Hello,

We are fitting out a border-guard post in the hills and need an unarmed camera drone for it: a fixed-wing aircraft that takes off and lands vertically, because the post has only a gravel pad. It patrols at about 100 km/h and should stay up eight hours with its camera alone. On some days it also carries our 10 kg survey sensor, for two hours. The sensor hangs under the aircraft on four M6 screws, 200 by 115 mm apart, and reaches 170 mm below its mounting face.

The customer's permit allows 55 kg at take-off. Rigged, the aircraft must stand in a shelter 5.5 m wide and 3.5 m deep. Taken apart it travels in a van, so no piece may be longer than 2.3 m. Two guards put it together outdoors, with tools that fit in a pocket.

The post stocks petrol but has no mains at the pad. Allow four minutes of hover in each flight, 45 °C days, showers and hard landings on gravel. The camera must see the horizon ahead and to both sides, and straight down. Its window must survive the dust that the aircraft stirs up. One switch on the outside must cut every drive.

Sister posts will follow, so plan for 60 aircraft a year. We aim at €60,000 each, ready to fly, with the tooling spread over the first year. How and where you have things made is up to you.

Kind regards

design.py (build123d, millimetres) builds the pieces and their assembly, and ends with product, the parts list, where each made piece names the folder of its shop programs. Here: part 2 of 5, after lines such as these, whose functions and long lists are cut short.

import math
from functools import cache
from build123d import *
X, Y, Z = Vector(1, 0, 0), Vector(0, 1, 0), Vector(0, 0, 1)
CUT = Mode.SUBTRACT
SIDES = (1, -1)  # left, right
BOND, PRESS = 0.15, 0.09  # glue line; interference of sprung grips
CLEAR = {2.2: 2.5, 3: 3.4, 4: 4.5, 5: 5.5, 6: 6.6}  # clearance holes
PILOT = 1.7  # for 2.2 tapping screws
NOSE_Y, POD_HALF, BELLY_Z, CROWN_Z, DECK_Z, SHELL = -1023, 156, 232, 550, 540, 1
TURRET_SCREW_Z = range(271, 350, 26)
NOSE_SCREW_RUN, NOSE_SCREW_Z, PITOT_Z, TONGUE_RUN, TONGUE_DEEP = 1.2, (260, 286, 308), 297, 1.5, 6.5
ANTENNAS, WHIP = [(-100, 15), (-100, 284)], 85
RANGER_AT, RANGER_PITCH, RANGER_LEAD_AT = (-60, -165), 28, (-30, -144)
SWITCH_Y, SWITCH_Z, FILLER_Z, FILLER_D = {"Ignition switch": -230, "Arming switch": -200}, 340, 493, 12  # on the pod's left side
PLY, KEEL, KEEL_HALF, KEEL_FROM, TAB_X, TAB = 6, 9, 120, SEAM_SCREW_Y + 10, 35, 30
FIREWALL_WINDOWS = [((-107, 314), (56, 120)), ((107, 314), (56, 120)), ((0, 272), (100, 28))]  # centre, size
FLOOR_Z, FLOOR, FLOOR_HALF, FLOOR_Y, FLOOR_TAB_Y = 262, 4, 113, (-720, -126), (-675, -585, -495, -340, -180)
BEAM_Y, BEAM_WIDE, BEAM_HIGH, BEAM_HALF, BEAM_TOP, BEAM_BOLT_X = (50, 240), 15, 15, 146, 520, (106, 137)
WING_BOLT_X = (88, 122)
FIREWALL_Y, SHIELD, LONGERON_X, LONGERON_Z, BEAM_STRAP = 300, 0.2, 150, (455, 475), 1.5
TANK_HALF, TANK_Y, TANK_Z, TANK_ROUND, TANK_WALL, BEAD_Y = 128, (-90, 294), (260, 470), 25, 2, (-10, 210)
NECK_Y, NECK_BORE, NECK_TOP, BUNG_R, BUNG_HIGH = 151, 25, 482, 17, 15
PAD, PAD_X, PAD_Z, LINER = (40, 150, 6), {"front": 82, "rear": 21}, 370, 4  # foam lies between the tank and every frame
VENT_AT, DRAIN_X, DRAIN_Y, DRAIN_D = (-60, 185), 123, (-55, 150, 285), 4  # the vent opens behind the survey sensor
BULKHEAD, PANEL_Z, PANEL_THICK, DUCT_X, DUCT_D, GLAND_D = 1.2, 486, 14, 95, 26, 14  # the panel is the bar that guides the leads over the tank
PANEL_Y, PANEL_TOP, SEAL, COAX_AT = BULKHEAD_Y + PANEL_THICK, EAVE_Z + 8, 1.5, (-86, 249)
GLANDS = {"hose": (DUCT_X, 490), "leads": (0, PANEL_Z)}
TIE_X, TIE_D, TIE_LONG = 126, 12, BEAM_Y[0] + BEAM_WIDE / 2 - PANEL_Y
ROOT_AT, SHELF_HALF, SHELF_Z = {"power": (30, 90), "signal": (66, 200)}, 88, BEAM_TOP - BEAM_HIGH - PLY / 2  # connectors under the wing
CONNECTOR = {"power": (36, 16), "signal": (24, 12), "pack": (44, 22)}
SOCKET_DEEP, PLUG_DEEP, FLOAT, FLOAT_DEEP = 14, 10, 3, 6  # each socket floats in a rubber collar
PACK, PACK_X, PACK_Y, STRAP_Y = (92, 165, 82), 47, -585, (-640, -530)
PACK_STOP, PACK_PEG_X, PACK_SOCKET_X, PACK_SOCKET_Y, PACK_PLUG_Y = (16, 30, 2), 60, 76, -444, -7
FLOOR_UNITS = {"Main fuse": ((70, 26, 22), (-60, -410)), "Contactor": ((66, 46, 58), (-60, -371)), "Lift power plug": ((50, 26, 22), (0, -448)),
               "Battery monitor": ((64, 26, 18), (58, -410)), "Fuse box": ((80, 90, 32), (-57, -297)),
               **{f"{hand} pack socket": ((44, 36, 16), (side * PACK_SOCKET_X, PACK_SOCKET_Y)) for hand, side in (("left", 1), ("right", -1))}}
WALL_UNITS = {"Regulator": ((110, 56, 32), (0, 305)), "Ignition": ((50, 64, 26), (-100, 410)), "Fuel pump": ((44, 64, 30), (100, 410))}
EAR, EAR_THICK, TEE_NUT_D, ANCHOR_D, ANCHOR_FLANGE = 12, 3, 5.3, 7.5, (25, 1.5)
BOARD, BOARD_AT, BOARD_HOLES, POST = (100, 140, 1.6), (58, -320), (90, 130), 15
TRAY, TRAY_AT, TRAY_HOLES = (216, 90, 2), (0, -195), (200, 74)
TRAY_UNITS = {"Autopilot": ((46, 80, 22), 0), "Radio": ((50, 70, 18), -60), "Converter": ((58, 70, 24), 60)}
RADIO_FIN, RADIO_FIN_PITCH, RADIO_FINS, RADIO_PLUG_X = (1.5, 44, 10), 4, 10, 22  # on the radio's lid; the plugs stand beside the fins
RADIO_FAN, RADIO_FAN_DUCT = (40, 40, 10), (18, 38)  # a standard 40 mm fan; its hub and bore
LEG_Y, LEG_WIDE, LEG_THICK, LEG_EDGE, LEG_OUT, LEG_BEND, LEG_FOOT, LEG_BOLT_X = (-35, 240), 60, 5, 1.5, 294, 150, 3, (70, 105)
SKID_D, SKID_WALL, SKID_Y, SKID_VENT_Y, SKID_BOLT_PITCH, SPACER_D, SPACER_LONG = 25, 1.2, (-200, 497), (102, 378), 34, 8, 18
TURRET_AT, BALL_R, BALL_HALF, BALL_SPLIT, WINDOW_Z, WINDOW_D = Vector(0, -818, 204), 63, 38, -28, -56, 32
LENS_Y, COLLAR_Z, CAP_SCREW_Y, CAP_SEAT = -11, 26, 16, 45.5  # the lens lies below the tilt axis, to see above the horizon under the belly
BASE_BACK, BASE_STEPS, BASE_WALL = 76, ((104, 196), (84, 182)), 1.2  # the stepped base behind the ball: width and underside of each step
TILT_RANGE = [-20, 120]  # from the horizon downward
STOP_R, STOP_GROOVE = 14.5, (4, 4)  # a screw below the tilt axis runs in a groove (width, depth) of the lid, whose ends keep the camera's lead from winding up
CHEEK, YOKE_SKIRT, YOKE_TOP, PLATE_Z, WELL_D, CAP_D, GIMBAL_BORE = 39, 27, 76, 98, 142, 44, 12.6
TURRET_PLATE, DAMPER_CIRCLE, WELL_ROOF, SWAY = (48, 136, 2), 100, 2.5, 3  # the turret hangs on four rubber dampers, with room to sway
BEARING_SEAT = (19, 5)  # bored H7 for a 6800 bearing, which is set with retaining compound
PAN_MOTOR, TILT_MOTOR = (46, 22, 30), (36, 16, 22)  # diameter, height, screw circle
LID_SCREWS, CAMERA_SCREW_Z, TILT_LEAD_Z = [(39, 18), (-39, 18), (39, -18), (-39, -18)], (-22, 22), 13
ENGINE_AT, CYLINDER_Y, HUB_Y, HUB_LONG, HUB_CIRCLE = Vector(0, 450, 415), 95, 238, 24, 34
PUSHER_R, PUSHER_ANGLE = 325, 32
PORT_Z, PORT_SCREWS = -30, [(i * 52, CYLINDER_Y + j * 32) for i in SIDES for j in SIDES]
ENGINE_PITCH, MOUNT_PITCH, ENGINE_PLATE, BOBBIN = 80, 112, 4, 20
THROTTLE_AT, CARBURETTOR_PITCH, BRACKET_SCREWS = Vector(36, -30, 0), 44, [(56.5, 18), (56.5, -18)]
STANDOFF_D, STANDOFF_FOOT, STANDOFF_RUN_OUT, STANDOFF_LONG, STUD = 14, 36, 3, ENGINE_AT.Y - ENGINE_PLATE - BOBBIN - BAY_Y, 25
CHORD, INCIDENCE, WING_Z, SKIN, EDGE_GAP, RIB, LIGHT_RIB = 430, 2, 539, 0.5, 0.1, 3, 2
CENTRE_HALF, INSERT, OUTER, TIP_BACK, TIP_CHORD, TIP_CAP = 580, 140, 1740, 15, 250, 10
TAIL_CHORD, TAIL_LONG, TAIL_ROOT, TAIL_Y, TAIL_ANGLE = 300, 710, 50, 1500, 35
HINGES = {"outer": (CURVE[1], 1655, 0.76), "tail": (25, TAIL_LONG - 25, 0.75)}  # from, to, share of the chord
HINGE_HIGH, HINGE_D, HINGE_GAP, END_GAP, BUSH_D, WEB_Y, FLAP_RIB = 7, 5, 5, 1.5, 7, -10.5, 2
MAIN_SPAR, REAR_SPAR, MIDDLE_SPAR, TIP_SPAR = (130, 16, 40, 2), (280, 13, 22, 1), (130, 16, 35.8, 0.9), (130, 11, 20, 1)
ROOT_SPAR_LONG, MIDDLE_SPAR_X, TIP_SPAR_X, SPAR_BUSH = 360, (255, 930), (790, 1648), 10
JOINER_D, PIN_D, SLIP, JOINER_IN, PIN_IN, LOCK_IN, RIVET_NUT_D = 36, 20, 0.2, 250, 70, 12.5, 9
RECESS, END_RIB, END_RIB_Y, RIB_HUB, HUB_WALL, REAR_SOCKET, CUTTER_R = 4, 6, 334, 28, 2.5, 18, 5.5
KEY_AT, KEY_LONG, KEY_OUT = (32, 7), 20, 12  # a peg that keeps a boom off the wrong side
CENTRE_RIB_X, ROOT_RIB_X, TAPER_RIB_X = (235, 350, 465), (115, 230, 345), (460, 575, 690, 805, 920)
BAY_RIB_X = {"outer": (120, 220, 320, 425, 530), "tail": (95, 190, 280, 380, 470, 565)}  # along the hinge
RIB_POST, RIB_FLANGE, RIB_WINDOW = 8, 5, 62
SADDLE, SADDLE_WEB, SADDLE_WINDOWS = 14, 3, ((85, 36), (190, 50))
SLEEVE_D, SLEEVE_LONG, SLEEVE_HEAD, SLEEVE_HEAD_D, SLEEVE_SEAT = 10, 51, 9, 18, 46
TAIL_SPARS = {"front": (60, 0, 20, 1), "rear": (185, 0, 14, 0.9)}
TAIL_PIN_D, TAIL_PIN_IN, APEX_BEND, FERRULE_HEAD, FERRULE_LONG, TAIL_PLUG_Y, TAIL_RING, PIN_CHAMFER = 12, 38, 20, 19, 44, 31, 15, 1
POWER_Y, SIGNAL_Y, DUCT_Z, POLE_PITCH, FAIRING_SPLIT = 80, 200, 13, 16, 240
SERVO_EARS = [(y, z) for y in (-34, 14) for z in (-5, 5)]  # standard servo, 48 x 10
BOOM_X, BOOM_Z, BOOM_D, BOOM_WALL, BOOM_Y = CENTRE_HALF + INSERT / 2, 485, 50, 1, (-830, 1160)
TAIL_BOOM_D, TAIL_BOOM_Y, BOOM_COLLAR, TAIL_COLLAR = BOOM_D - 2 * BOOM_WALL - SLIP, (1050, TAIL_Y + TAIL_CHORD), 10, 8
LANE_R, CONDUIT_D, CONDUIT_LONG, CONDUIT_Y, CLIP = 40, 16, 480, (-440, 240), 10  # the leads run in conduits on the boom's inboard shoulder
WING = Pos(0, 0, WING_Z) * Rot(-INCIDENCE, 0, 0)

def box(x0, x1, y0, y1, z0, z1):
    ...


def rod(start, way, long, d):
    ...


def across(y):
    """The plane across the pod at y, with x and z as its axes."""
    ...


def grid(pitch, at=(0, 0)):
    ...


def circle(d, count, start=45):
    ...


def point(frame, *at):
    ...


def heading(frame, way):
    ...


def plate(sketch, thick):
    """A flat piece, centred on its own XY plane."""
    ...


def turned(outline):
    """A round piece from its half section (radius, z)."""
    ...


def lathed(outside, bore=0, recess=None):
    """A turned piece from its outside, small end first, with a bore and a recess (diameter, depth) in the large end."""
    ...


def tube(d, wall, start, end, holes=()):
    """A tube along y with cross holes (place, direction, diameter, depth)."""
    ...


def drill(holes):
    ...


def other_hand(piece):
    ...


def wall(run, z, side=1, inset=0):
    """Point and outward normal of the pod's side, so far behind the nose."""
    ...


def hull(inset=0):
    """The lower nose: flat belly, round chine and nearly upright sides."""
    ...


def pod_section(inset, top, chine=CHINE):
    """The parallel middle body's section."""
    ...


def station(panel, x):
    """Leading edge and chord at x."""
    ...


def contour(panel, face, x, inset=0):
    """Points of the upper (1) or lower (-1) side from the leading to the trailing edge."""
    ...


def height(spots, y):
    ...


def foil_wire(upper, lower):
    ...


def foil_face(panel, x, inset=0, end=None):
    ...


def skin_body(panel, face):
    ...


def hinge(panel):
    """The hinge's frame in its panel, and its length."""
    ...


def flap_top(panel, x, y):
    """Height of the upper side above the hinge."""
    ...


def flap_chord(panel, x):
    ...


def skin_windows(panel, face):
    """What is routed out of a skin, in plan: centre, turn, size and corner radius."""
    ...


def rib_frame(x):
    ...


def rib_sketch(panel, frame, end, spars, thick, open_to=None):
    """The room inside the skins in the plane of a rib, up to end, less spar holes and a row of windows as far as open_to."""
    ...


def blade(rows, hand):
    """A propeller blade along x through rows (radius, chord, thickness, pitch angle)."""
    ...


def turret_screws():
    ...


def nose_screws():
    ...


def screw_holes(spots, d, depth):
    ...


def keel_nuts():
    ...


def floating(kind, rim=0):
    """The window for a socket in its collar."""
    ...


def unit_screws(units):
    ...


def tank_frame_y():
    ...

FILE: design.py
def make_keel():
    with BuildSketch() as keel:
        with Locations((0, (KEEL_FROM + FIREWALL_Y) / 2)):
            Rectangle(2 * KEEL_HALF, FIREWALL_Y - KEEL_FROM)
        with Locations((0, FIREWALL_Y)):
            Rectangle(4 * TAB, 2 * KEEL)
        with Locations((0, 140)):
            RectangleRounded(170, 110, 25, mode=CUT)
        with Locations(*[(side * TAB_X, y) for side in SIDES for y in tank_frame_y()]):
            Rectangle(TAB + 0.2, PLY + 0.4, mode=CUT)
        with Locations((0, 20)):
            RectangleRounded(150, 44, 15, mode=CUT)
        with Locations(*keel_nuts()):
            Circle(ANCHOR_D / 2, mode=CUT)
    return plate(keel.sketch, KEEL)


def bulkhead():
    with BuildSketch() as shape:
        add(pod_section(SHELL + BOND, BEAM_TOP))
        with Locations(*[(side * (LONGERON_X - PLY / 2 + 10), sum(LONGERON_Z) / 2) for side in SIDES]):
            Rectangle(20, LONGERON_Z[1] - LONGERON_Z[0] + 0.2, mode=CUT)
    return shape.sketch


def tank_section(out):
    return 2 * (TANK_HALF + out), TANK_Z[1] - TANK_Z[0] + 2 * out, TANK_ROUND + out


def make_tank_liner():
    """Edge trim round a frame's window, drawn as it lies."""
    with BuildPart() as liner:
        for inner, outer, half, mode in ((0, LINER + 2, PLY / 2 + 1.5, Mode.ADD), (LINER, LINER + 3, PLY / 2, CUT)):
            with BuildSketch():
                with Locations((0, sum(TANK_Z) / 2)):
                    RectangleRounded(*tank_section(outer))
                    RectangleRounded(*tank_section(inner), mode=CUT)
            extrude(amount=half, both=True, mode=mode)
        add(box(-DUCT_X - DUCT_D / 2, DUCT_X + DUCT_D / 2, PAD_Z, PANEL_TOP, -10, 10), mode=CUT)
    return liner.part


def make_beam_strap():
    """Bonded and bolted to a tank frame: takes the wing beam's pull down into it, far from its edge."""
    inner, foot = DUCT_X + DUCT_D / 2 + 4, LONGERON_Z[1] + 1
    with BuildSketch() as strap:
        Polygon((BEAM_BOLT_X[0] - 9, BEAM_TOP), (BEAM_BOLT_X[0] - 9, BEAM_TOP - 17), (inner, BEAM_TOP - 24), (inner, foot), (LONGERON_X + 3, foot), (LONGERON_X + 3, BEAM_TOP), align=None)
        fillet(strap.vertices(), 3)
        with Locations(*[(x, BEAM_TOP - BEAM_HIGH / 2) for x in BEAM_BOLT_X]):
            Circle(CLEAR[5] / 2, mode=CUT)
        with Locations((TIE_X, PANEL_Z)):
            Circle(CLEAR[6] / 2, mode=CUT)
    return plate(strap.sketch, BEAM_STRAP)


def make_tank_frame():
    keel_top = BELLY_Z + SHELL + KEEL
    with BuildSketch() as frame:
        add(bulkhead())
        with Locations((0, keel_top)):
            Rectangle(2 * KEEL_HALF + 0.4, 30, align=(Align.CENTER, Align.MAX), mode=CUT)
        with Locations((TAB_X, keel_top), (-TAB_X, keel_top)):
            Rectangle(TAB, 2 * KEEL - 1)
        with Locations((0, sum(TANK_Z) / 2)):
            RectangleRounded(*tank_section(LINER), mode=CUT)
        with Locations((COAX_AT[0], keel_top)):
            RectangleRounded(14, 17, 3, mode=CUT)
        with Locations(*[(side * x, keel_top) for side in SIDES for x in LEG_BOLT_X]):  # over the legs' tee nuts
            Rectangle(ANCHOR_FLANGE[0] + 1, 4, mode=CUT)
        with Locations((0, PANEL_Z - 7)):
            RectangleRounded(2 * DUCT_X + DUCT_D, 30, 4, mode=CUT)
        for side in SIDES:
            with Locations((side * TAB_X, SHELF_Z)):
                Rectangle(TAB + 0.3, PLY + 0.3, mode=CUT)
            with Locations((side * TIE_X, PANEL_Z)):
                Circle(CLEAR[6] / 2, mode=CUT)
        with Locations(*[(side * x, BEAM_TOP - BEAM_HIGH / 2) for side in SIDES for x in BEAM_BOLT_X]):
            Circle(CLEAR[5] / 2, mode=CUT)
    return plate(frame.sketch, PLY)


def engine_mounts():
    return grid((MOUNT_PITCH, MOUNT_PITCH), (0, ENGINE_AT.Z))


def firewall_holes(play=0):
    with BuildSketch() as holes:
        for spots, d in ((engine_mounts(), ANCHOR_D), (unit_screws(WALL_UNITS), TEE_NUT_D), ([(-DUCT_X, PANEL_Z)], DUCT_D), (GLANDS.values(), GLAND_D)):
            with Locations(*spots):
                Circle(d / 2 + play)
    return holes.sketch


def make_firewall():
    with BuildSketch() as firewall:
        add(bulkhead())
        with Locations((0, BELLY_Z + SHELL)):
            Rectangle(4 * TAB + 0.2, 2 * KEEL + 0.2, mode=CUT)
        add(firewall_holes(), mode=CUT)
        for at, size in FIREWALL_WINDOWS:  # the shield closes them
            with Locations(at):
                RectangleRounded(*size, 12, mode=CUT)
    return plate(firewall.sketch, KEEL)


def make_fire_shield():
    """Stainless foil over the firewall's whole engine side."""
    with BuildSketch() as shield:
        add(pod_section(SHELL + BOND, BEAM_TOP))
        add(firewall_holes(0.25), mode=CUT)
    return plate(shield.sketch, SHIELD)


def make_grommet(hole, thick, lip=2):
    r, half = hole / 2 + 0.1, thick / 2
    return turned([(r - 3, -half - 1.5), (r + lip, -half - 1.5), (r + lip, -half), (r, -half), (r, half), (r + lip, half), (r + lip, half + 1.5), (r - 3, half + 1.5)])


def make_longeron():
    with BuildSketch() as strip:
        with Locations(((KEEL_FROM + FIREWALL_Y + KEEL) / 2, sum(LONGERON_Z) / 2)):
            Rectangle(FIREWALL_Y + KEEL - KEEL_FROM, LONGERON_Z[1] - LONGERON_Z[0])
    return plate(strip.sketch, PLY)


def beam_holes():
    return [*(((s * x, 0, BEAM_HIGH / 2), -Z, 6, BEAM_HIGH) for s in SIDES for x in WING_BOLT_X),
            *(((s * x, BEAM_WIDE / 2, 0), -Y, 5, BEAM_WIDE) for s in SIDES for x in BEAM_BOLT_X)]


def beam_windows():
    return [((x, BEAM_WIDE / 2, 0), -Y, 10, BEAM_WIDE + 1) for x in range(-70, 71, 14)]


def make_wing_beam():
    with BuildPart() as beam:
        Box(2 * BEAM_HALF, BEAM_WIDE, BEAM_HIGH)
        drill(beam_holes() + beam_windows())
    return beam.part


def tank_body(inset=0):
    with BuildPart() as body:
        add(box(inset - TANK_HALF, TANK_HALF - inset, TANK_Y[0] + inset, TANK_Y[1] - inset, TANK_Z[0] + inset, TANK_Z[1] - inset))
        fillet(body.edges(), TANK_ROUND - inset)
        for y in BEAD_Y:  # stiffening beads
            add([rod((-200, y, z), X, 400, 40 + 2 * inset) for z in (TANK_Z[0] - 14, TANK_Z[1] + 14)], mode=CUT)
        add(rod((0, NECK_Y, NECK_TOP - inset), -Z, 30, 48 - 2 * inset))
        fillet(body.faces().sort_by(Axis.Z)[-1].edges(), 6 - inset)
        fillet([edge for face in body.faces().filter_by(Axis.Z) for wire in face.inner_wires() for edge in wire.edges()], 3 + inset)
    return body.part


def make_fuel_tank():
    """19 litres, on the centre of gravity; its only opening lies above the fuel, and is reached with the wing off."""
    with BuildPart() as tank:
        add(tank_body())
        add(tank_body(TANK_WALL), mode=CUT)
        drill([((0, NECK_Y, NECK_TOP), -Z, NECK_BORE, 6)])
    return tank.part


def make_tank_pad():
    with BuildSketch() as pad:
        RectangleRounded(*PAD[:2], 8)
    return plate(pad.sketch, PAD[2])


def make_tank_bung():
    return turned([(0, -8), (NECK_BORE / 2 - 1, -8), (NECK_BORE / 2 + 0.3, -6), (NECK_BORE / 2 + 0.3, 0), (BUNG_R, 0), (BUNG_R, BUNG_HIGH - 1), (BUNG_R - 1, BUNG_HIGH), (0, BUNG_HIGH)])


def make_filler_valve():
    return turned([(0, -22), (3, -22), (3, -12), (FILLER_D / 2, -12), (FILLER_D / 2, 0), (11, 0), (11, 2), (8, 2), (8, 7), (7, 8), (0, 8)])


def make_nose_block():
    """Carries the air-data probe."""
    front = wall(0, PITOT_Z)[0]
    with BuildPart() as block:
        add(box(-20, 20, NOSE_Y, front.Y + 14, NOSE_SCREW_Z[0] - 5, NOSE_SCREW_Z[-1] + 8))
        add(hull(SHELL + 0.05), mode=Mode.INTERSECT)
        drill([*screw_holes(nose_screws(), PILOT, 9), (front, Y, 4.2, 20)])
    return block.part


def make_air_data_probe():
    with BuildPart() as probe:
        add(box(-13, 13, 14, 32, -11, 11))
        add(rod((0, -4, 0), Y, 18, 4))
        drill([((0, -4, 0), Y, 2, 16)])
    return probe.part


# ---------------------------------------------------------------- landing gear

def leg_holes():
    return ([((side * x, 0, BELLY_Z), -Z, CLEAR[6], LEG_THICK + 1) for side in SIDES for x in LEG_BOLT_X]
            + [((x, y, SKID_D / 2), X * math.copysign(1, -x), CLEAR[5], LEG_THICK + 1) for x, y in grid((2 * LEG_OUT, SKID_BOLT_PITCH))])


def make_leg():
    """One bow of round-edged flat bar from skid to skid, so that a landing bends the bar and not the keel."""
    out, top = LEG_OUT - LEG_THICK / 2, BELLY_Z - LEG_THICK / 2
    with BuildPart() as leg:
        with BuildLine(Plane.XZ):
            FilletPolyline((out, LEG_FOOT), (out, top), (-out, top), (-out, LEG_FOOT), radius=LEG_BEND - LEG_THICK / 2)
        with BuildSketch(Plane((out, 0, LEG_FOOT), x_dir=X, z_dir=Z)):
            RectangleRounded(LEG_THICK, LEG_WIDE, LEG_EDGE)
        sweep()
        drill(leg_holes())
    return leg.part


SKID_BOLT_Y = [y + side * SKID_BOLT_PITCH / 2 for y in LEG_Y for side in SIDES]


def skid_holes():
    """Head and spacer pass the outer wall, and clamp only the inner one."""
    rows = ((CLEAR[5], SKID_D + 2, SKID_BOLT_Y), (SPACER_D + 1, 5, SKID_BOLT_Y), (4, 5, SKID_VENT_Y))
    return [((SKID_D / 2, y, 0), -X, d, depth) for d, depth, places in rows for y in places]


def make_skid():
    return listed_tube("Skid")


SKID_BORE = SKID_D / 2 - SKID_WALL - 0.1
SKID_PLUG, SKID_PLUG_RECESS = [(SKID_BORE - 1, -10), (SKID_BORE, -9), (SKID_BORE, 0), (SKID_D / 2, 0), (SKID_D / 2, 3)], (18, 8)


def make_skid_plug():
    return lathed(SKID_PLUG, recess=SKID_PLUG_RECESS)


# ---------------------------------------------------------------- equipment

def case(size, pitch=None):
    """A boxed unit that stands on z = 0; with a pitch it has two tapped holes beneath."""
    with BuildPart() as unit:
        with BuildSketch():
            RectangleRounded(*size[:2], 3)
        extrude(amount=size[2])
        chamfer(unit.faces().sort_by(Axis.Z)[-1].edges(), 1)
        if pitch:
            drill([((side * pitch / 2, 0, 0), Z, 3, 8) for side in SIDES])
    return unit.part


def make_unit(name):
    size = (FLOOR_UNITS | WALL_UNITS)[name][0]
    with BuildPart() as unit:
        add(case(size))
        with BuildSketch():
            SlotCenterToCenter(size[0] + EAR, EAR - 4)
            with GridLocations(size[0] + EAR, 0, 2, 1):
                Circle(EAR / 2 - 0.5)
                Circle(CLEAR[4] / 2, mode=CUT)
        extrude(amount=EAR_THICK)
    return unit.part


def make_tee_nut():
    r = (TEE_NUT_D + PRESS) / 2
    return turned([(2, -1), (7.5, -1), (7.5, 0), (r, 0), (r, 3.9), (2, 3.9)])


def make_anchor_nut():
    r, (flange, thick) = (ANCHOR_D + PRESS) / 2, ANCHOR_FLANGE
    return turned([(3, -thick), (flange / 2, -thick), (flange / 2, 0), (r, 0), (r, 8), (3, 8)])


def make_regulator():
    unit, high = make_unit("Regulator"), WALL_UNITS["Regulator"][0][2]
    with BuildPart() as regulator:
        add(unit)
        add([box(x - 1.5, x + 1.5, -30, 30, high - 12, high) for x in range(-40, 41, 5)], mode=CUT)
        add(box(-20, 20, -20, 20, high, high + 10) - ring(18, 38, high + 10))  # fan
    return regulator.part


def make_radio():
    """Its fan blows the closed nose's air through the fins on its lid."""
    size = TRAY_UNITS["Radio"][0]
    with BuildPart() as radio:
        add(case(size))
        with BuildSketch(Plane.XY.offset(size[2])):
            with GridLocations(RADIO_FIN_PITCH, 0, RADIO_FINS, 1):
                Rectangle(*RADIO_FIN[:2])
        extrude(amount=RADIO_FIN[2])
        with BuildSketch(Plane.XY.offset(size[2] + RADIO_FIN[2])):
            RectangleRounded(*RADIO_FAN[:2], 3)
            Circle(RADIO_FAN_DUCT[1] / 2, mode=CUT)
            Circle(RADIO_FAN_DUCT[0] / 2)
        extrude(amount=RADIO_FAN[2])
    return radio.part


def make_pack_socket():
    unit, key = make_unit("left pack socket"), key_shape("pack")
    with BuildPart() as socket:
        add(unit)
        extrude(key.moved(Pos(0, PACK_PLUG_Y, FLOOR_UNITS["left pack socket"][0][2])), amount=-8, mode=CUT)
    return socket.part


def make_pack_strap():
    wide, high = 2 * PACK_X + PACK[0], PACK[2] + FLOOR
    with BuildPart() as strap:
        with BuildSketch(Plane.XZ):
            with Locations((0, high / 2 - FLOOR)):
                RectangleRounded(wide + 3, high + 3, 1.5)
                Rectangle(wide, high, mode=CUT)
        extrude(amount=10, both=True)
    return strap.part


def make_avionics_tray():
    with BuildSketch() as tray:
        RectangleRounded(*TRAY[:2], 6)
        with Locations(*grid(TRAY_HOLES)):
            Circle(CLEAR[3] / 2, mode=CUT)
    return plate(tray.sketch, TRAY[2])


def make_distribution_board():
    with BuildPart() as board:
        with BuildSketch():
            Rectangle(*BOARD[:2])
            with Locations(*grid(BOARD_HOLES)):
                Circle(1.6, mode=CUT)
        extrude(amount=BOARD[2])
    return board.part


def make_post():
    with BuildPart() as post:
        with BuildSketch():
            RegularPolygon(2.75, 6, major_radius=False)
            Circle(1.5, mode=CUT)
        extrude(amount=POST)
    return post.part


def make_tray_damper():
    return turned([(1.5, 0), (5, 0), (5, 2), (4, POST / 2), (5, POST - 2), (5, POST), (1.5, POST), (1.5, POST - 5), (0, POST - 5), (0, 5), (1.5, 5)])


def key_shape(kind, tight=0):
    with BuildSketch() as key:
        Trapezoid(CONNECTOR[kind][0] - 5 + tight, CONNECTOR[kind][1] - 5 + tight, 78)
        fillet(key.vertices(), 1.5)
    return key.sketch


def make_socket(kind):
    with BuildPart() as socket:
        Box(*CONNECTOR[kind], SOCKET_DEEP, align=(Align.CENTER, Align.CENTER, Align.MAX))
        extrude(key_shape(kind), amount=-8, mode=CUT)
    return socket.part


def make_plug(kind):
    with BuildPart() as plug:
        Box(*CONNECTOR[kind], PLUG_DEEP, align=(Align.CENTER, Align.CENTER, Align.MIN))
        extrude(key_shape(kind, PRESS / 2), amount=-7)
        chamfer(plug.faces().sort_by(Axis.Z)[0].edges(), 0.6)
    return plug.part


def make_antenna(foot_d, foot):
    return turned([(0, -20), (3, -20), (3, 0), (foot_d / 2, 0), (foot_d / 2, foot), (4, foot + 14), (3, WHIP - 2), (2, WHIP), (0, WHIP)])


def make_rangefinder():
    with BuildPart() as ranger:
        add(case((42, 50, 44), RANGER_PITCH))
        drill([((0, side * 12, 44), -Z, 18, 2) for side in SIDES])
    return ranger.part


def make_status_lamp():
    return turned([(0, -12), (4, -12), (4, 0), (8, 0), (8, 2), (6, 5), (3, 6.5), (0, 7)])


def make_switch():
    with BuildPart() as switch:
        add(box(-6.5, 6.5, -4, 4, -13, -SHELL))
        add(box(-5, 5, -0.4, 0.4, -18, -13))
        add([rod((0, 0, -SHELL), Z, 8, 6), rod((0, 0, 0), Z, 16, 3)])
    return switch.part


# ---------------------------------------------------------------- camera turret

def make_turret_frame():
    """The well that the turret hangs in: its roof carries the dampers, and two arms reach the pod's sides."""
    y, roof = TURRET_AT.Y, PLATE_Z - POST
    with BuildPart() as frame:
        add(box(-150, 150, y - 5, y + 5, TURRET_SCREW_Z[0] - 18, TURRET_SCREW_Z[-1] + 5))
        add(box(-106, 106, y - 8, y + 8, TURRET_AT.Z + roof, 400), mode=CUT)
        add(hull(SHELL + 0.05), mode=Mode.INTERSECT)
        add(rod(TURRET_AT + Z * COLLAR_Z, Z, roof - COLLAR_Z, WELL_D))
        add(rod(TURRET_AT + Z * (COLLAR_Z + 3), Z, roof - WELL_ROOF - COLLAR_Z - 3, WELL_D - 3), mode=CUT)
        drill([(TURRET_AT, Z, 2 * (BALL_R + SWAY), COLLAR_Z + 5), (TURRET_AT + Z * roof, -Z, PAN_MOTOR[0] + 2 * SWAY, 4)])
        drill([(TURRET_AT + (u, v, roof), -Z, CLEAR[3], 4) for u, v in circle(DAMPER_CIRCLE, 4)])
        drill(screw_holes(turret_screws(), PILOT, 9))
    return frame.part


def make_turret_plate():
    """Rides on the dampers; the pan motor hangs under it"""
    with BuildSketch() as shape:
        RectangleRounded(*TURRET_PLATE[:2], 6)
        for turn in (45, -45):
            SlotCenterToCenter(DAMPER_CIRCLE, 14, rotation=turn)
        for spots, d in (([(0, 0)], GIMBAL_BORE), ([(0, 18)], 6), (circle(PAN_MOTOR[2], 4) + circle(DAMPER_CIRCLE, 4), CLEAR[3])):
            with Locations(*spots):
                Circle(d / 2, mode=CUT)
    return plate(shape.sketch, TURRET_PLATE[2])


def base_body(inset):
    with BuildPart() as body:
        for wide, low in BASE_STEPS:
            with BuildSketch(Plane.XY.offset(low + inset)):
                with Locations((0, TURRET_AT.Y + BASE_BACK / 2)):
                    SlotCenterToCenter(BASE_BACK, wide - 2 * inset, rotation=90)
            extrude(amount=BELLY_Z - 0.1 - low)
            fillet(body.edges().group_by(Axis.Z)[0], 5 - inset)
        add([rod(TURRET_AT - Z * 50, Z, 100, 2 * (BALL_R + SWAY + inset)), rod(TURRET_AT + Z * (COLLAR_Z - 0.3 - inset), Z, 20, WELL_D + 0.3 + 2 * inset)], mode=CUT)
    return body.part


def make_turret_base():
    """Fairs the ball in from behind in two steps, and shelters its stowed window; the well's collar locates it under the belly."""
    outside, room = base_body(0), base_body(BASE_WALL)
    with BuildPart() as base:
        add(outside)
        add(room, mode=CUT)
        drill([((0, TURRET_AT.Y + BASE_BACK + 20, BASE_STEPS[1][1]), Z, DRAIN_D, 3)])
    return base.part


def make_turret_yoke():
    with BuildPart() as yoke:
        Sphere(BALL_R, arc_size2=0, align=None)
        Cylinder(BALL_R, YOKE_TOP, align=None)
        with BuildPart(mode=CUT):  # hollow head and cheeks
            Sphere(BALL_R - 2.5, arc_size2=0, align=None)
            Cylinder(BALL_R - 2.5, YOKE_TOP - 4, align=None)
            add([box(side * CHEEK, side * (CHEEK + 4), -70, 70, -70, 56) for side in SIDES], mode=CUT)
        add(box(-CHEEK, CHEEK, -70, 70, -70, YOKE_SKIRT), mode=CUT)
        add([rod((side * (CHEEK + 5), 0, 0), X * side, 30, CAP_D) for side in SIDES], mode=CUT)
        drill([((0, 0, YOKE_TOP), -Z, GIMBAL_BORE, 5), *(((u, v, YOKE_TOP), -Z, CLEAR[3], 5) for u, v in circle(PAN_MOTOR[2], 4))])
        drill([((-CHEEK, 0, 0), -X, 12.2, 5), ((CHEEK, 0, 0), X, GIMBAL_BORE, 5), *(((CHEEK, u, v), X, CLEAR[3], 5) for u, v in circle(TILT_MOTOR[2], 4)), ((CHEEK, 0, TILT_LEAD_Z), X, 5, 5)])
        drill([((x, y, 0), X * math.copysign(1, x), PILOT, 5) for x, y in grid((2 * CHEEK, 2 * CAP_SCREW_Y))])
        drill([((-CHEEK, 0, -STOP_R), -X, 4, 5)])  # for the stop screw's insert
    return yoke.part


def make_cheek_cap():
    """Stands on two posts, whose ribs keep the tilt axle in."""
    with BuildPart() as cap:
        Sphere(BALL_R, rotation=(0, 0, 90))
        with BuildPart(mode=CUT):
            Sphere(BALL_R - 2.5, rotation=(0, 0, 90))
            for side in SIDES:
                add([rod((side * CAP_SCREW_Y, 0, CHEEK + 4), Z, 25, 7.5), box(side * 6.5, side * CAP_SCREW_Y, -2, 2, CHEEK + 6, 70)], mode=CUT)
        add(rod((0, 0, 0), Z, 70, CAP_D - 0.6), mode=Mode.INTERSECT)
        for d, depth in ((4.6, BALL_R - CAP_SEAT), (CLEAR[2.2], 25)):
            drill([((side * CAP_SCREW_Y, 0, BALL_R), -Z, d, depth) for side in SIDES])
    return cap.part


def make_camera_ball():
    seat = CHEEK - TILT_MOTOR[1]
    with BuildPart() as ball:
        Sphere(BALL_R, rotation=(0, 90, 0))
        add(box(BALL_SPLIT, BALL_HALF, -70, 70, WINDOW_Z, 70), mode=Mode.INTERSECT)
        with BuildPart(mode=CUT):
            Sphere(BALL_R - 2.5, rotation=(0, 90, 0))
            add(box(-70, BALL_HALF - 2.5, -70, 70, WINDOW_Z + 4, 70), mode=Mode.INTERSECT)
            add(rod((seat - 4, 0, 0), X, 30, TILT_MOTOR[0] + 7), mode=CUT)
            for y, z in LID_SCREWS:
                add(box(BALL_SPLIT - 1, BALL_SPLIT + 9, y - math.copysign(4, y), 2 * y, z - 4, z + 4), mode=CUT)
        add([rod((seat, 0, 0), X, 30, TILT_MOTOR[0] + 0.1), rod((seat + 3, 0, 0), X, 30, TILT_MOTOR[0] + 2)], mode=CUT)  # the pocket's floor centres the rotor
        drill([((0, LENS_Y, WINDOW_Z), Z, WINDOW_D + 0.4, 2), *(((seat, u, v), -X, CLEAR[3], 5) for u, v in circle(TILT_MOTOR[2], 4))])
        drill([((0, LENS_Y, WINDOW_Z), Z, WINDOW_D - 6, 6), *(((BALL_SPLIT, y, z), X, PILOT, 8) for y, z in LID_SCREWS)])
    return ball.part


def make_ball_lid():
    mouth = math.sqrt((BALL_R - 2.5) ** 2 - BALL_SPLIT ** 2)
    with BuildPart() as lid:
        Sphere(BALL_R, rotation=(0, 90, 0))
        add(box(-BALL_HALF, BALL_SPLIT, -70, 70, -70, 70), mode=Mode.INTERSECT)
        with BuildSketch(Plane.YZ.offset(BALL_SPLIT)):  # a spigot centres it in the ball, whose lugs clock it
            Circle(mouth - 0.05)
            Circle(mouth - 2, mode=CUT)
            with Locations(*LID_SCREWS):
                Rectangle(60, 8.2, mode=CUT)
            with Locations((0, WINDOW_Z)):
                Rectangle(40, 24, mode=CUT)
        extrude(amount=3)
        add([rod((BALL_SPLIT, 0, z), X, 11, 11) for z in CAMERA_SCREW_Z])
        drill([((-BALL_HALF, 0, 0), X, *BEARING_SEAT), *(((-BALL_HALF, y, z), X, 5.5, 8) for y, z in LID_SCREWS), *(((-BALL_HALF, 0, z), X, 6.5, 17) for z in CAMERA_SCREW_Z)])
        drill([((-BALL_HALF, 0, 0), X, 17, 11), *(((-BALL_HALF, y, z), X, CLEAR[2.2], 11) for y, z in LID_SCREWS), *(((-BALL_HALF, 0, z), X, CLEAR[3], 22) for z in CAMERA_SCREW_Z)])
        with BuildSketch(Plane.YZ.offset(-BALL_HALF)):  # the tilt stop's groove
            with BuildLine() as track:
                CenterArc((0, 0), STOP_R, 180 + TILT_RANGE[0], TILT_RANGE[1] - TILT_RANGE[0])
            SlotArc(track.wire(), STOP_GROOVE[0])
        extrude(amount=STOP_GROOVE[1], mode=CUT)
    return lid.part


TILT_AXLE, AXLE_BORE = [(4.48, 12), (4.98, 11.5), (4.98, 7), (6, 7), (6, 2), (9, 2), (9, 0)], 6  # slips into a 6800 bearing by hand, with retaining compound


def make_tilt_axle():
    return lathed(TILT_AXLE, AXLE_BORE)


TILT_PILOT = [(5.75, 11), (6.25, 10.5), (6.25, 2), (7.5, 2), (7.5, 0)]  # centres the tilt stator's bore on the cheek


def make_tilt_pilot():
    return lathed(TILT_PILOT, AXLE_BORE)


def ring(bore, outside, high):
    return turned([(bore / 2, 0), (outside / 2, 0), (outside / 2, high), (bore / 2, high)])


def make_gimbal_stator(size):
    d, high, screws = size
    with BuildPart() as stator:
        add(turned([(GIMBAL_BORE / 2, 0), (d / 2, 0), (d / 2, 6), (7.5, 6), (7.5, high - 1), (GIMBAL_BORE / 2, high - 1)]))
        drill([((u, v, 0), Z, 3, 5) for u, v in circle(screws, 4)])
    return stator.part


def make_gimbal_rotor(size):
    d, high, screws = size
    with BuildPart() as rotor:
        add(turned([(7.55, 6.1), (d / 2, 6.1), (d / 2, high), (7.55, high)]))
        drill([((u, v, high), -Z, 3, 5) for u, v in circle(screws, 4)])
    return rotor.part


def make_slip_ring():
    return turned([(0, -20), (6.2, -20), (6.2, 0), (10, 0), (10, 2), (0, 2)])


def make_camera():
    with BuildPart() as camera:
        add(box(-17, 17, LENS_Y - 21, LENS_Y + 21, -32, 40))
        add(rod((0, LENS_Y, -32), -Z, 13, 32))
        drill([((-17, 0, z), X, 3, 6) for z in CAMERA_SCREW_Z])
    return camera.part


def make_window():
    return ring(0, WINDOW_D, 2)


# ---------------------------------------------------------------- engine

def make_engine():
    """Opposed twin with its generator; its mounting face is y = 0."""
    with BuildPart() as engine:
        with BuildSketch(across(10)):
            for turn in (45, -45):
                SlotCenterToCenter(ENGINE_PITCH * math.sqrt(2), 18, rotation=turn)
        extrude(amount=10)
        add(rod((0, 0, 0), Y, 140, 76))
        add(rod((0, 140, 0), Y, 50, 46))
        add(rod((0, 172, 0), Y, 8, 84))
        add(box(-24, -12, 150, 162, 0, 28))  # crank sensor
        add(rod((-150, CYLINDER_Y, 0), X, 300, 50))
        for side in SIDES:
            with BuildSketch(*[Plane.YZ.offset(side * x) for x in range(66, 150, 9)]):  # cooling fins
                with Locations((CYLINDER_Y, -4)):
                    RectangleRounded(72, 68, 10)
            extrude(amount=1.5, both=True)
            add([rod((side * 150, CYLINDER_Y, -8), X * side, 14, 20), box(side * 30, side * 63, CYLINDER_Y - 38, CYLINDER_Y + 38, PORT_Z, -18)])
        drill([((x, y, PORT_Z), Z, 4, 10) for x, y in PORT_SCREWS])
        drill([((u, 0, v), Y, 6, 11) for u, v in grid((ENGINE_PITCH, ENGINE_PITCH))])
        drill([((0, 190, 0), -Y, 20.1, 60), ((0, 0, 0), Y, 18, 30), *(((0, 0, side * CARBURETTOR_PITCH / 2), Y, 4, 11) for side in SIDES)])
    return engine.part


def make_carburettor():
    with BuildPart() as carburettor:
        add([box(-18, 18, -50, 0, -16, 16), box(-7, 7, -3, 0, -27, 27), rod((0, -80, 0), Y, 30, 32)])
        drill([((18, THROTTLE_AT.Y, 0), -X, 6.1, 33), *(((0, 0, side * CARBURETTOR_PITCH / 2), -Y, CLEAR[4], 4) for side in SIDES)])
        drill([((0, 0, 0), -Y, 18, 81)])
    return carburettor.part


def make_silencer():
    with BuildPart() as silencer:
        add(rod((-82, CYLINDER_Y, -78), X, 164, 50))
        fillet(silencer.edges().filter_by(GeomType.CIRCLE), 8)
        for side in SIDES:
            add([rod((side * 52, CYLINDER_Y, PORT_Z), -Z, 40, 20), box(side * 41, side * 63, CYLINDER_Y - 38, CYLINDER_Y + 38, PORT_Z - 3, PORT_Z)])
        add(rod((0, CYLINDER_Y, -78), Vector(0, 1, -0.4), 75, 18))
        add(rod((0, CYLINDER_Y, -78), Vector(0, 1, -0.4), 76, 16), mode=CUT)
        drill([((x, y, PORT_Z), -Z, CLEAR[4], 4) for x, y in PORT_SCREWS])
    return silencer.part


def make_crankshaft():
    """With the generator's bell and the propeller flange."""
    with BuildPart() as crank:
        with BuildSketch():
            Polygon((0, 131), (10, 131), (10, 190.1), (42, 190.1), (42, 208), (16, 214), (16, HUB_Y - 12), (26, HUB_Y - 12), (26, HUB_Y), (5, HUB_Y),
                    (5, HUB_Y + HUB_LONG + 3), (4, HUB_Y + HUB_LONG + 4), (0, HUB_Y + HUB_LONG + 4), align=None)
        revolve(axis=Axis.Y)
        drill([((u, HUB_Y, v), -Y, 5, 11) for u, v in circle(HUB_CIRCLE, 6, PUSHER_ANGLE)])
    return crank.part


def make_throttle_shaft():
    with BuildPart() as shaft:
        add(rod((-50.9, 0, 0), X, 47.9, 6))
        add(box(-11, 0, -4, 4, 2, 4), mode=CUT)
    return shaft.part


def make_throttle_coupler():
    with BuildPart() as coupler:
        add(rod((-10, 0, 0), X, 14, 13))
        add(rod((-10, 0, 0), X, 14, 6), mode=CUT)
        add(box(-10, -3, -4, 4, 2, 4))
    return coupler.part


def make_throttle_bracket():
    """Built about the servo's shaft."""
    foot = -THROTTLE_AT.Y - ENGINE_PLATE
    with BuildPart() as bracket:
        add(box(15.5, 25.5, -40, foot, -14, 14))
        add(box(15.5, 25.5, foot - 4, foot, -23, 23))
        add(box(15, 26, -30.3, 10.3, -10.3, 10.3), mode=CUT)
        drill([((15.5, y, z), X, PILOT, 11) for y, z in SERVO_EARS])
        drill([((x - THROTTLE_AT.X, foot, z), -Y, CLEAR[3], 5) for x, z in BRACKET_SCREWS])
    return bracket.part


def make_engine_plate():
    with BuildSketch() as shape:
        RectangleRounded(MOUNT_PITCH + 24, MOUNT_PITCH + 24, 12)
        Circle(29, mode=CUT)
        with Locations((0, 50), (0, -50)):
            SlotOverall(52, 18, mode=CUT)
        with Locations((22, 0)):
            SlotOverall(30, 10, mode=CUT)  # passes the throttle shaft
        with Locations(*grid((MOUNT_PITCH, MOUNT_PITCH)), *grid((ENGINE_PITCH, ENGINE_PITCH))):
            Circle(CLEAR[6] / 2, mode=CUT)
        with Locations(*BRACKET_SCREWS):
            Circle(1.5, mode=CUT)
    return plate(shape.sketch, ENGINE_PLATE)


def standoff_holes(long):
    return [((0, 0, 0), Z, 6, 16), ((0, 0, long), -Z, 6, 16)]


STANDOFF = [(STANDOFF_D / 2, STANDOFF_LONG), (STANDOFF_D / 2, 22), (8.5, 11), (STANDOFF_FOOT / 2, 3), (STANDOFF_FOOT / 2, 0)]
TOMMY_HOLE = [((STANDOFF_D / 2, 0, STANDOFF_LONG - 30), -X, 4, STANDOFF_D + 1)]


def pillar(outside):
    long = outside[0][1]
    with BuildPart() as piece:
        add(lathed(outside))
        drill([(at, way, 5, depth + STANDOFF_RUN_OUT) for at, way, _, depth in standoff_holes(long)])
        drill(standoff_holes(long))
    return piece.part


def make_engine_standoff():
    """Its wide foot spreads the engine's moment over the firewall; it is tightened on its stud from the engine bay."""
    with BuildPart() as standoff:
        add(pillar(STANDOFF))
        drill(TOMMY_HOLE)
    return standoff.part


def make_nose_tie():
    return pillar([(TIE_D / 2, TIE_LONG), (TIE_D / 2, 0)])


def make_engine_damper():
    return turned([(0, -10), (3, -10), (3, 0), (11, 0), (11, 3), (9.5, BOBBIN / 2), (11, BOBBIN - 3), (11, BOBBIN), (3, BOBBIN), (3, BOBBIN - 9), (0, BOBBIN - 9)])


def propeller(rows, count, hand, hub_d, hub_long, holes):
    with BuildPart() as prop:
        Cylinder(hub_d / 2, hub_long)
        with PolarLocations(0, count):
            add(blade(rows, hand))
        drill([((u, v, hub_long / 2), -Z, d, hub_long + 1) for u, v, d in holes])
    return prop.part


def make_pusher_propeller():
    rows = [(22, 26, 15, 20), (50, 32, 14, 34), (90, 46, 11, 38), (140, 54, 8, 27), (190, 52, 6.5, 21), (240, 45, 5, 17), (285, 35, 3.5, 14), (312, 25, 2.5, 13), (PUSHER_R, 12, 1.5, 13)]
    return propeller(rows, 3, 1, 58, HUB_LONG, [(0, 0, 10.1), *((u, v, CLEAR[5]) for u, v in circle(HUB_CIRCLE, 6, 0))])


def washer_plate(d, bore, holes, hole_d):
    with BuildSketch() as shape:
        Circle(d / 2)
        Circle(bore / 2, mode=CUT)
        with Locations(*holes):
            Circle(hole_d / 2, mode=CUT)
    return plate(shape.sketch, 3)


def make_pusher_plate():
    return washer_plate(52, 10.4, circle(HUB_CIRCLE, 6, 0), CLEAR[5])


# ---------------------------------------------------------------- wing and tail skins

def wing_bolts():
    return [(side * x, y) for side in SIDES for x, y in ((WING_BOLT_X[0], BEAM_Y[0]), (WING_BOLT_X[1], BEAM_Y[0]), (WING_BOLT_X[1], BEAM_Y[1]))]


def wing_ducts(side):
    """Where the plus, minus and signal leads enter the centre wing."""
    (x, y), signal = ROOT_AT.values()
    return [*((side * (x + pole * POLE_PITCH / 4), y + pole * POLE_PITCH / 2) for pole in (-1, 1)), (side * signal[0], signal[1])]


def skin_holes(panel, face):
    def hole(x, y, d, way=Z):
        return Vector(x, y, height(contour(panel, face, x), y)) + way * face * 3, way * -face, d, 12

    holes, up = [], heading(WING.inverse(), Z)
    if panel == "centre":
        level = BEAM_TOP + (SLEEVE_LONG if face > 0 else 3)
        holes += [hole(x, point(WING.inverse(), x, y, level).Y, (SLEEVE_HEAD_D if face > 0 else SLEEVE_D) + 1, up) for x, y in wing_bolts()]
    if face < 0:
        spots = {"centre": [spot for side in SIDES for spot in (*wing_ducts(side), (side * (CENTRE_HALF - LOCK_IN), REAR_SPAR[0]))],
                 "outer": [(LOCK_IN, REAR_SPAR[0])], "tail": [(x, TAIL_SPARS["front"][0]) for x in (LOCK_IN, TAIL_LONG - LOCK_IN)]}
        holes += [hole(x, y, 12) for x, y in spots[panel]]
    return holes

@cache
def skin(panel, face):
    with BuildPart() as sheet:
        add(skin_body(panel, face))
        add(box(-OUTER, OUTER, -1, CHORD + 1, -0.09, 0.09), mode=CUT)  # glue line between the two sides
        if panel in HINGES:
            with BuildSketch():
                for at, turn, size, corner in skin_windows(panel, face):
                    with Locations((at.X, at.Y)):
                        RectangleRounded(*size, corner, rotation=turn)
            extrude(amount=60, both=True, mode=CUT)
        drill(skin_holes(panel, face))
    return sheet.part


def make_centre_upper_skin():
    return skin("centre", 1)


def make_centre_lower_skin():
    return skin("centre", -1)


def make_left_upper_skin():
    return skin("outer", 1)


def make_left_lower_skin():
    return skin("outer", -1)


def make_right_upper_skin():
    return other_hand(skin("outer", 1))


def make_right_lower_skin():
    return other_hand(skin("outer", -1))


def make_tail_upper_skin():
    return skin("tail", 1)


def make_tail_lower_skin():
    return skin("tail", -1)


TIP_LAMP, COMPASS_AT, COMPASS, TIP_HOLLOW = (TIP_BACK + 75, 8), (TIP_BACK + 100, 8), (22, 12, 8), 4
STOP_AT, STOP_WALL = (TIP_BACK + 58, 8), 4  # the stop switch, in the left tip only


@cache
def wing_tip():
    with BuildPart() as tip:
        root = foil_face("outer", OUTER)
        middle = Vector(OUTER, *TIP_LAMP)
        rows = [[[Vector(OUTER + TIP_CAP * out, middle.Y + (p.Y - middle.Y) * (0.94 + 0.06 * full), p.Z * full + middle.Z * (1 - full)) for p in contour("outer", face, OUTER)]
                 for face in SIDES] for out, full in ((0.4, 0.93), (0.75, 0.72), (1, 0.4))]
        add(Solid.make_loft([root.outer_wire(), *(foil_wire(*row) for row in rows)]))
        extrude(foil_face("outer", OUTER, SKIN + BOND, TIP_BACK + TIP_CHORD - 15), amount=8, dir=-X)
        extrude(foil_face("outer", OUTER, 3, TIP_BACK + TIP_CHORD - 40).moved(Pos(TIP_HOLLOW, 0, 0)), amount=8 + TIP_HOLLOW, dir=-X, mode=CUT)
        drill([(middle + X * TIP_CAP, -X, 8.2, 20)])
    return tip.part


def make_left_wing_tip():
    """Carries the stop switch, well clear of the rotors."""
    (y, z), end = STOP_AT, OUTER + TIP_CAP
    with BuildPart() as tip:
        add(wing_tip())
        add(box(OUTER, end - STOP_WALL, y - 7, y + 7, z - 4.5, z + 4.5), mode=CUT)
        drill([((end, y, z), -X, 6.2, STOP_WALL + 1)])
    return tip.part


def make_right_wing_tip():
    return other_hand(wing_tip())


# ---------------------------------------------------------------- ribs and spars

def full_rib(panel, x, spars):
    lead, chord = station(panel, x)
    return plate(rib_sketch(panel, rib_frame(x), lead + chord - 16, spars, LIGHT_RIB, lead + chord - 85), LIGHT_RIB)


def bay_rib_frame(panel, k):
    return hinge(panel)[0] * rib_frame(BAY_RIB_X[panel][k])


def bay_rib(panel, k, spars):
    """Ends at the web ahead of a control surface."""
    end = WEB_Y - RIB / 2 - 0.1
    return plate(rib_sketch(panel, bay_rib_frame(panel, k), end, spars, LIGHT_RIB, end - RIB_POST), LIGHT_RIB)


def make_wing_rib():
    return full_rib("centre", 0, [MAIN_SPAR, REAR_SPAR])


def make_taper_rib_1():
    return full_rib("outer", TAPER_RIB_X[0], [MIDDLE_SPAR])


def make_taper_rib_2():
    return full_rib("outer", TAPER_RIB_X[1], [MIDDLE_SPAR])


def make_taper_rib_3():
    return full_rib("outer", TAPER_RIB_X[2], [MIDDLE_SPAR])


def make_taper_rib_4():
    return full_rib("outer", TAPER_RIB_X[3], [MIDDLE_SPAR])


def make_taper_rib_5():
    return full_rib("outer", TAPER_RIB_X[4], [MIDDLE_SPAR])


def make_tip_rib_1():
    return bay_rib("outer", 0, [TIP_SPAR])


def make_tip_rib_2():
    return bay_rib("outer", 1, [TIP_SPAR])


def make_tip_rib_3():
    return bay_rib("outer", 2, [TIP_SPAR])


def make_tip_rib_4():
    return bay_rib("outer", 3, [TIP_SPAR])


def make_tip_rib_5():
    return bay_rib("outer", 4, [TIP_SPAR])


def make_tail_rib():
    return bay_rib("tail", 0, TAIL_SPARS.values())


def make_tail_end_rib():
    with BuildSketch() as rib:
        add(rib_sketch("tail", rib_frame(0), TAIL_CHORD - 20, TAIL_SPARS.values(), RIB))
        with Locations((TAIL_PLUG_Y, 0)):
            RectangleRounded(*floating("signal"), CUTTER_R, mode=CUT)
    return plate(rib.sketch, RIB)


def hinge_rib_frame(panel, end):
    frame, long = hinge(panel)
    return frame * rib_frame(long + 0.3 + RIB / 2 if end else -0.3 - RIB / 2)


def hinge_rib(panel, end, spars):
    with BuildSketch() as rib:
        add(rib_sketch(panel, hinge_rib_frame(panel, end), flap_chord(panel, end * hinge(panel)[1]) - 20, spars, RIB, WEB_Y - RIB_POST))
        Circle(BUSH_D / 2 + 0.1, mode=CUT)
    return plate(rib.sketch, RIB)


def make_inner_hinge_rib():
    return hinge_rib("outer", 0, [TIP_SPAR])


def make_outer_hinge_rib():
    return hinge_rib("outer", 1, [TIP_SPAR])


def make_tail_hinge_rib():
    return hinge_rib("tail", 0, TAIL_SPARS.values())


def hinge_web(panel):
    long, low = hinge(panel)[1], SKIN + BOND - HINGE_HIGH
    with BuildSketch() as web:
        Polygon((-0.2, low), (long + 0.2, low), *[(x, flap_top(panel, x, WEB_Y + RIB / 2) - SKIN - BOND) for x in (long + 0.2, -0.2)], align=None)
    return plate(web.sketch, RIB)


def make_wing_web():
    return hinge_web("outer")


def make_tail_web():
    return hinge_web("tail")


def connector_windows(size, kinds=("power", "signal"), corner=0):
    with BuildSketch(Plane.YZ) as windows:
        for kind in kinds:
            with Locations((POWER_Y if kind == "power" else SIGNAL_Y, DUCT_Z)):
                Rectangle(*size(kind))
        if corner:
            fillet(windows.vertices(), corner)
    return windows.sketch


def spar_hub(spar, long):
    return rod((0, *spar[:2]), X, long, spar[2] + 2 * HUB_WALL)


def spar_bores(diameters, half):
    return [rod((-half, y, z), X, 2 * half, d + 2 * BOND) for (y, z, _, _), d in zip((MAIN_SPAR, REAR_SPAR), diameters)]


LOCK_SEAT_Z = REAR_SPAR[1] - REAR_SPAR[2] / 2 - HUB_WALL
LOCK_HOLE = [(Vector(LOCK_IN, REAR_SPAR[0], LOCK_SEAT_Z), Z, CLEAR[6], 6)]


@cache
def end_rib(centre):
    """Closes a wing section at a field joint, with two dark recesses round spar mouths and sockets; x runs into the section.
    It takes a boom's pitching moment from the twist pin into the main spar, and the lock screw passes its rear hub."""
    windows = connector_windows(floating, ("power", "signal"), CUTTER_R)
    with BuildPart() as rib:
        extrude(foil_face("centre", 0, SKIN + BOND, END_RIB_Y), amount=END_RIB, dir=X)
        add([spar_hub(spar, RIB_HUB) for spar in (MAIN_SPAR, REAR_SPAR)])
        with BuildSketch(Plane.YZ) as recesses:
            Polygon((50, -8), (158, -7), (158, 40), (100, 39), (50, 28), align=None)
            Polygon((180, -5), (327, -1), (327, 19), (180, 39), align=None)
            fillet(recesses.vertices(), 7)
        extrude(amount=RECESS, mode=CUT)
        extrude(windows, amount=RIB_HUB, mode=CUT)
        drill([((RIB_HUB, *MAIN_SPAR[:2]), -X, MAIN_SPAR[2] + SLIP, RIB_HUB), ((RIB_HUB, *REAR_SPAR[:2]), -X, PIN_D, RIB_HUB)])
        drill([((RIB_HUB, *REAR_SPAR[:2]), -X, REAR_SPAR[2] + SLIP, RIB_HUB - REAR_SOCKET), *LOCK_HOLE])
        if not centre:
            drill([((0, *KEY_AT), X, 26, END_RIB + 1)])
    return rib.part


def make_end_rib():
    return end_rib(True)


def make_mirrored_end_rib():
    return other_hand(end_rib(True))


def make_root_rib():
    return end_rib(False)


def make_mirrored_root_rib():
    return other_hand(end_rib(False))


def sleeve_holes(count):
    return [(point(WING.inverse(), SADDLE / 2, y, BEAM_TOP + SLEEVE_LONG - SLEEVE_HEAD), heading(WING.inverse(), -Z), SLEEVE_D + SLIP, SLEEVE_LONG - SLEEVE_HEAD) for y in BEAM_Y[:count]]


def saddle(spars):
    """Leads the spars' load into the wing bolts' sleeves: a web with a hub on each spar and a post round each sleeve."""
    holes, (y, _, d, _) = sleeve_holes(len(spars)), spars[-1]
    seats, outline = [Plane(at, x_dir=X, z_dir=-way).location for at, way, *_ in holes], foil_face("centre", 0, SKIN + BOND, y + d / 2 + HUB_WALL + 3)
    with BuildPart() as rib:
        extrude(outline, amount=SADDLE_WEB, dir=X)
        add([*(spar_hub(spar, SADDLE) for spar in spars), *(box(-SADDLE / 2, SADDLE / 2, -SADDLE / 2, SADDLE / 2, -60, 0).moved(seat) for seat in seats)])
        extrude(outline, amount=SADDLE, dir=X, mode=Mode.INTERSECT)
        add(box(-SADDLE, SADDLE, -80, -SADDLE / 2, -60, 30).moved(seats[0]), mode=CUT)
        with BuildSketch(*[Plane(seat * Plane.YZ.location) for seat in seats]):  # seats of the sleeves' heads
            RectangleRounded(SLEEVE_HEAD_D + 2 * CUTTER_R + 1, 40, CUTTER_R, align=(Align.CENTER, Align.MIN))
        extrude(amount=SADDLE, both=True, mode=CUT)
        with BuildSketch(Plane.YZ):
            for y, wide in SADDLE_WINDOWS[:len(spars)]:
                with Locations((y, DUCT_Z)):
                    RectangleRounded(wide, 22, 8)
        extrude(amount=SADDLE, mode=CUT)
        drill([((0, y, z), X, d + SLIP, SADDLE) for y, z, d, _ in spars] + holes)
    return rib.part


def make_saddle_rib():
    return saddle([MAIN_SPAR, REAR_SPAR])


def make_saddle_arm():
    return saddle([MAIN_SPAR])


WING_SLEEVE = [(SLEEVE_D / 2 - 0.3, SLEEVE_LONG), (SLEEVE_D / 2, SLEEVE_LONG - 0.3), (SLEEVE_D / 2, SLEEVE_HEAD), (SLEEVE_HEAD_D / 2, SLEEVE_HEAD), (SLEEVE_HEAD_D / 2, 0)]
SLEEVE_RECESS = (11, SLEEVE_LONG - SLEEVE_SEAT)


def make_wing_sleeve():
    return lathed(WING_SLEEVE, CLEAR[6], SLEEVE_RECESS)


def lock_holes(d, places, hole):
    return [((0, y, -d / 2), Z, hole, 8) for y in places]


JOINER_HALF, PIN_HALF, LOCK_AT = INSERT / 2 + JOINER_IN, INSERT / 2 + PIN_IN, INSERT / 2 + LOCK_IN
HANGER_Y = {"front": point(WING, 0, *MAIN_SPAR[:2]).Y, "rear": point(WING, 0, *REAR_SPAR[:2]).Y}
INBOARD = {"front": 1, "rear": -1}


TUBES = {  # diameter, wall, from, to, holes
    "Twist pin": (PIN_D - SLIP, 2 - SLIP / 2, -PIN_HALF, PIN_HALF, lock_holes(PIN_D - SLIP, (-LOCK_AT, LOCK_AT), RIVET_NUT_D)),
    "Skid": (SKID_D, SKID_WALL, *SKID_Y, skid_holes()),
}
LEAD_IN = {"Twist pin": 0.4}  # ground to slide
CARBON_TUBES = {  # telescoping sizes: diameter, wall, from, to
    "Centre spar": (*MAIN_SPAR[2:], -CENTRE_HALF, CENTRE_HALF),
    "Centre rear spar": (*REAR_SPAR[2:], REAR_SOCKET - CENTRE_HALF, CENTRE_HALF - REAR_SOCKET),
    "Root spar": (*MAIN_SPAR[2:], 0, ROOT_SPAR_LONG),
    "Root rear spar": (*REAR_SPAR[2:], REAR_SOCKET, ROOT_SPAR_LONG),
    "Middle spar": (*MIDDLE_SPAR[2:], *MIDDLE_SPAR_X),
    "Tip spar": (*TIP_SPAR[2:], *TIP_SPAR_X),
    "Joiner": (JOINER_D - SLIP, 2 - SLIP / 2, -JOINER_HALF, JOINER_HALF),
    "Tail spar": (*TAIL_SPARS["front"][2:], FERRULE_HEAD, TAIL_LONG - FERRULE_HEAD),
    "Tail rear spar": (*TAIL_SPARS["rear"][2:], 0, TAIL_LONG),
    "Lift boom": (BOOM_D, BOOM_WALL, *BOOM_Y),
    "Tail boom": (TAIL_BOOM_D, 1 - SLIP / 2, *TAIL_BOOM_Y),
    "Conduit": (CONDUIT_D, 0.5, 0, CONDUIT_LONG),
}
CARBON_DENSITY = 1.55  # g/cm3


def make_carbon_tube(name):
    return tube(*CARBON_TUBES[name])


def listed_tube(name):
    with BuildPart() as piece:
        add(tube(*TUBES[name]))
        if name in LEAD_IN:
            chamfer([face.outer_wire().edge() for face in piece.faces().filter_by(Axis.Y)], LEAD_IN[name])
    return piece.part


def make_twist_pin():
    return listed_tube("Twist pin")


def make_spar_bush():
    """Two of them step the middle spar down to the tip spar, which lies lower."""
    with BuildSketch() as bush:
        Circle((MIDDLE_SPAR[2] - SLIP) / 2 - MIDDLE_SPAR[3])
        with Locations((0, TIP_SPAR[1] - MIDDLE_SPAR[1])):
            Circle((TIP_SPAR[2] + SLIP) / 2, mode=CUT)
    return plate(bush.sketch, SPAR_BUSH)


# ---------------------------------------------------------------- field locks

LOCK_SCREW, LOCK_KEY, LOCK_KEY_DEEP = [(2.3, 17), (3, 16.3), (3, 0), (5, 0), (5, -11), (9, -11), (9, -17)], 5, 4
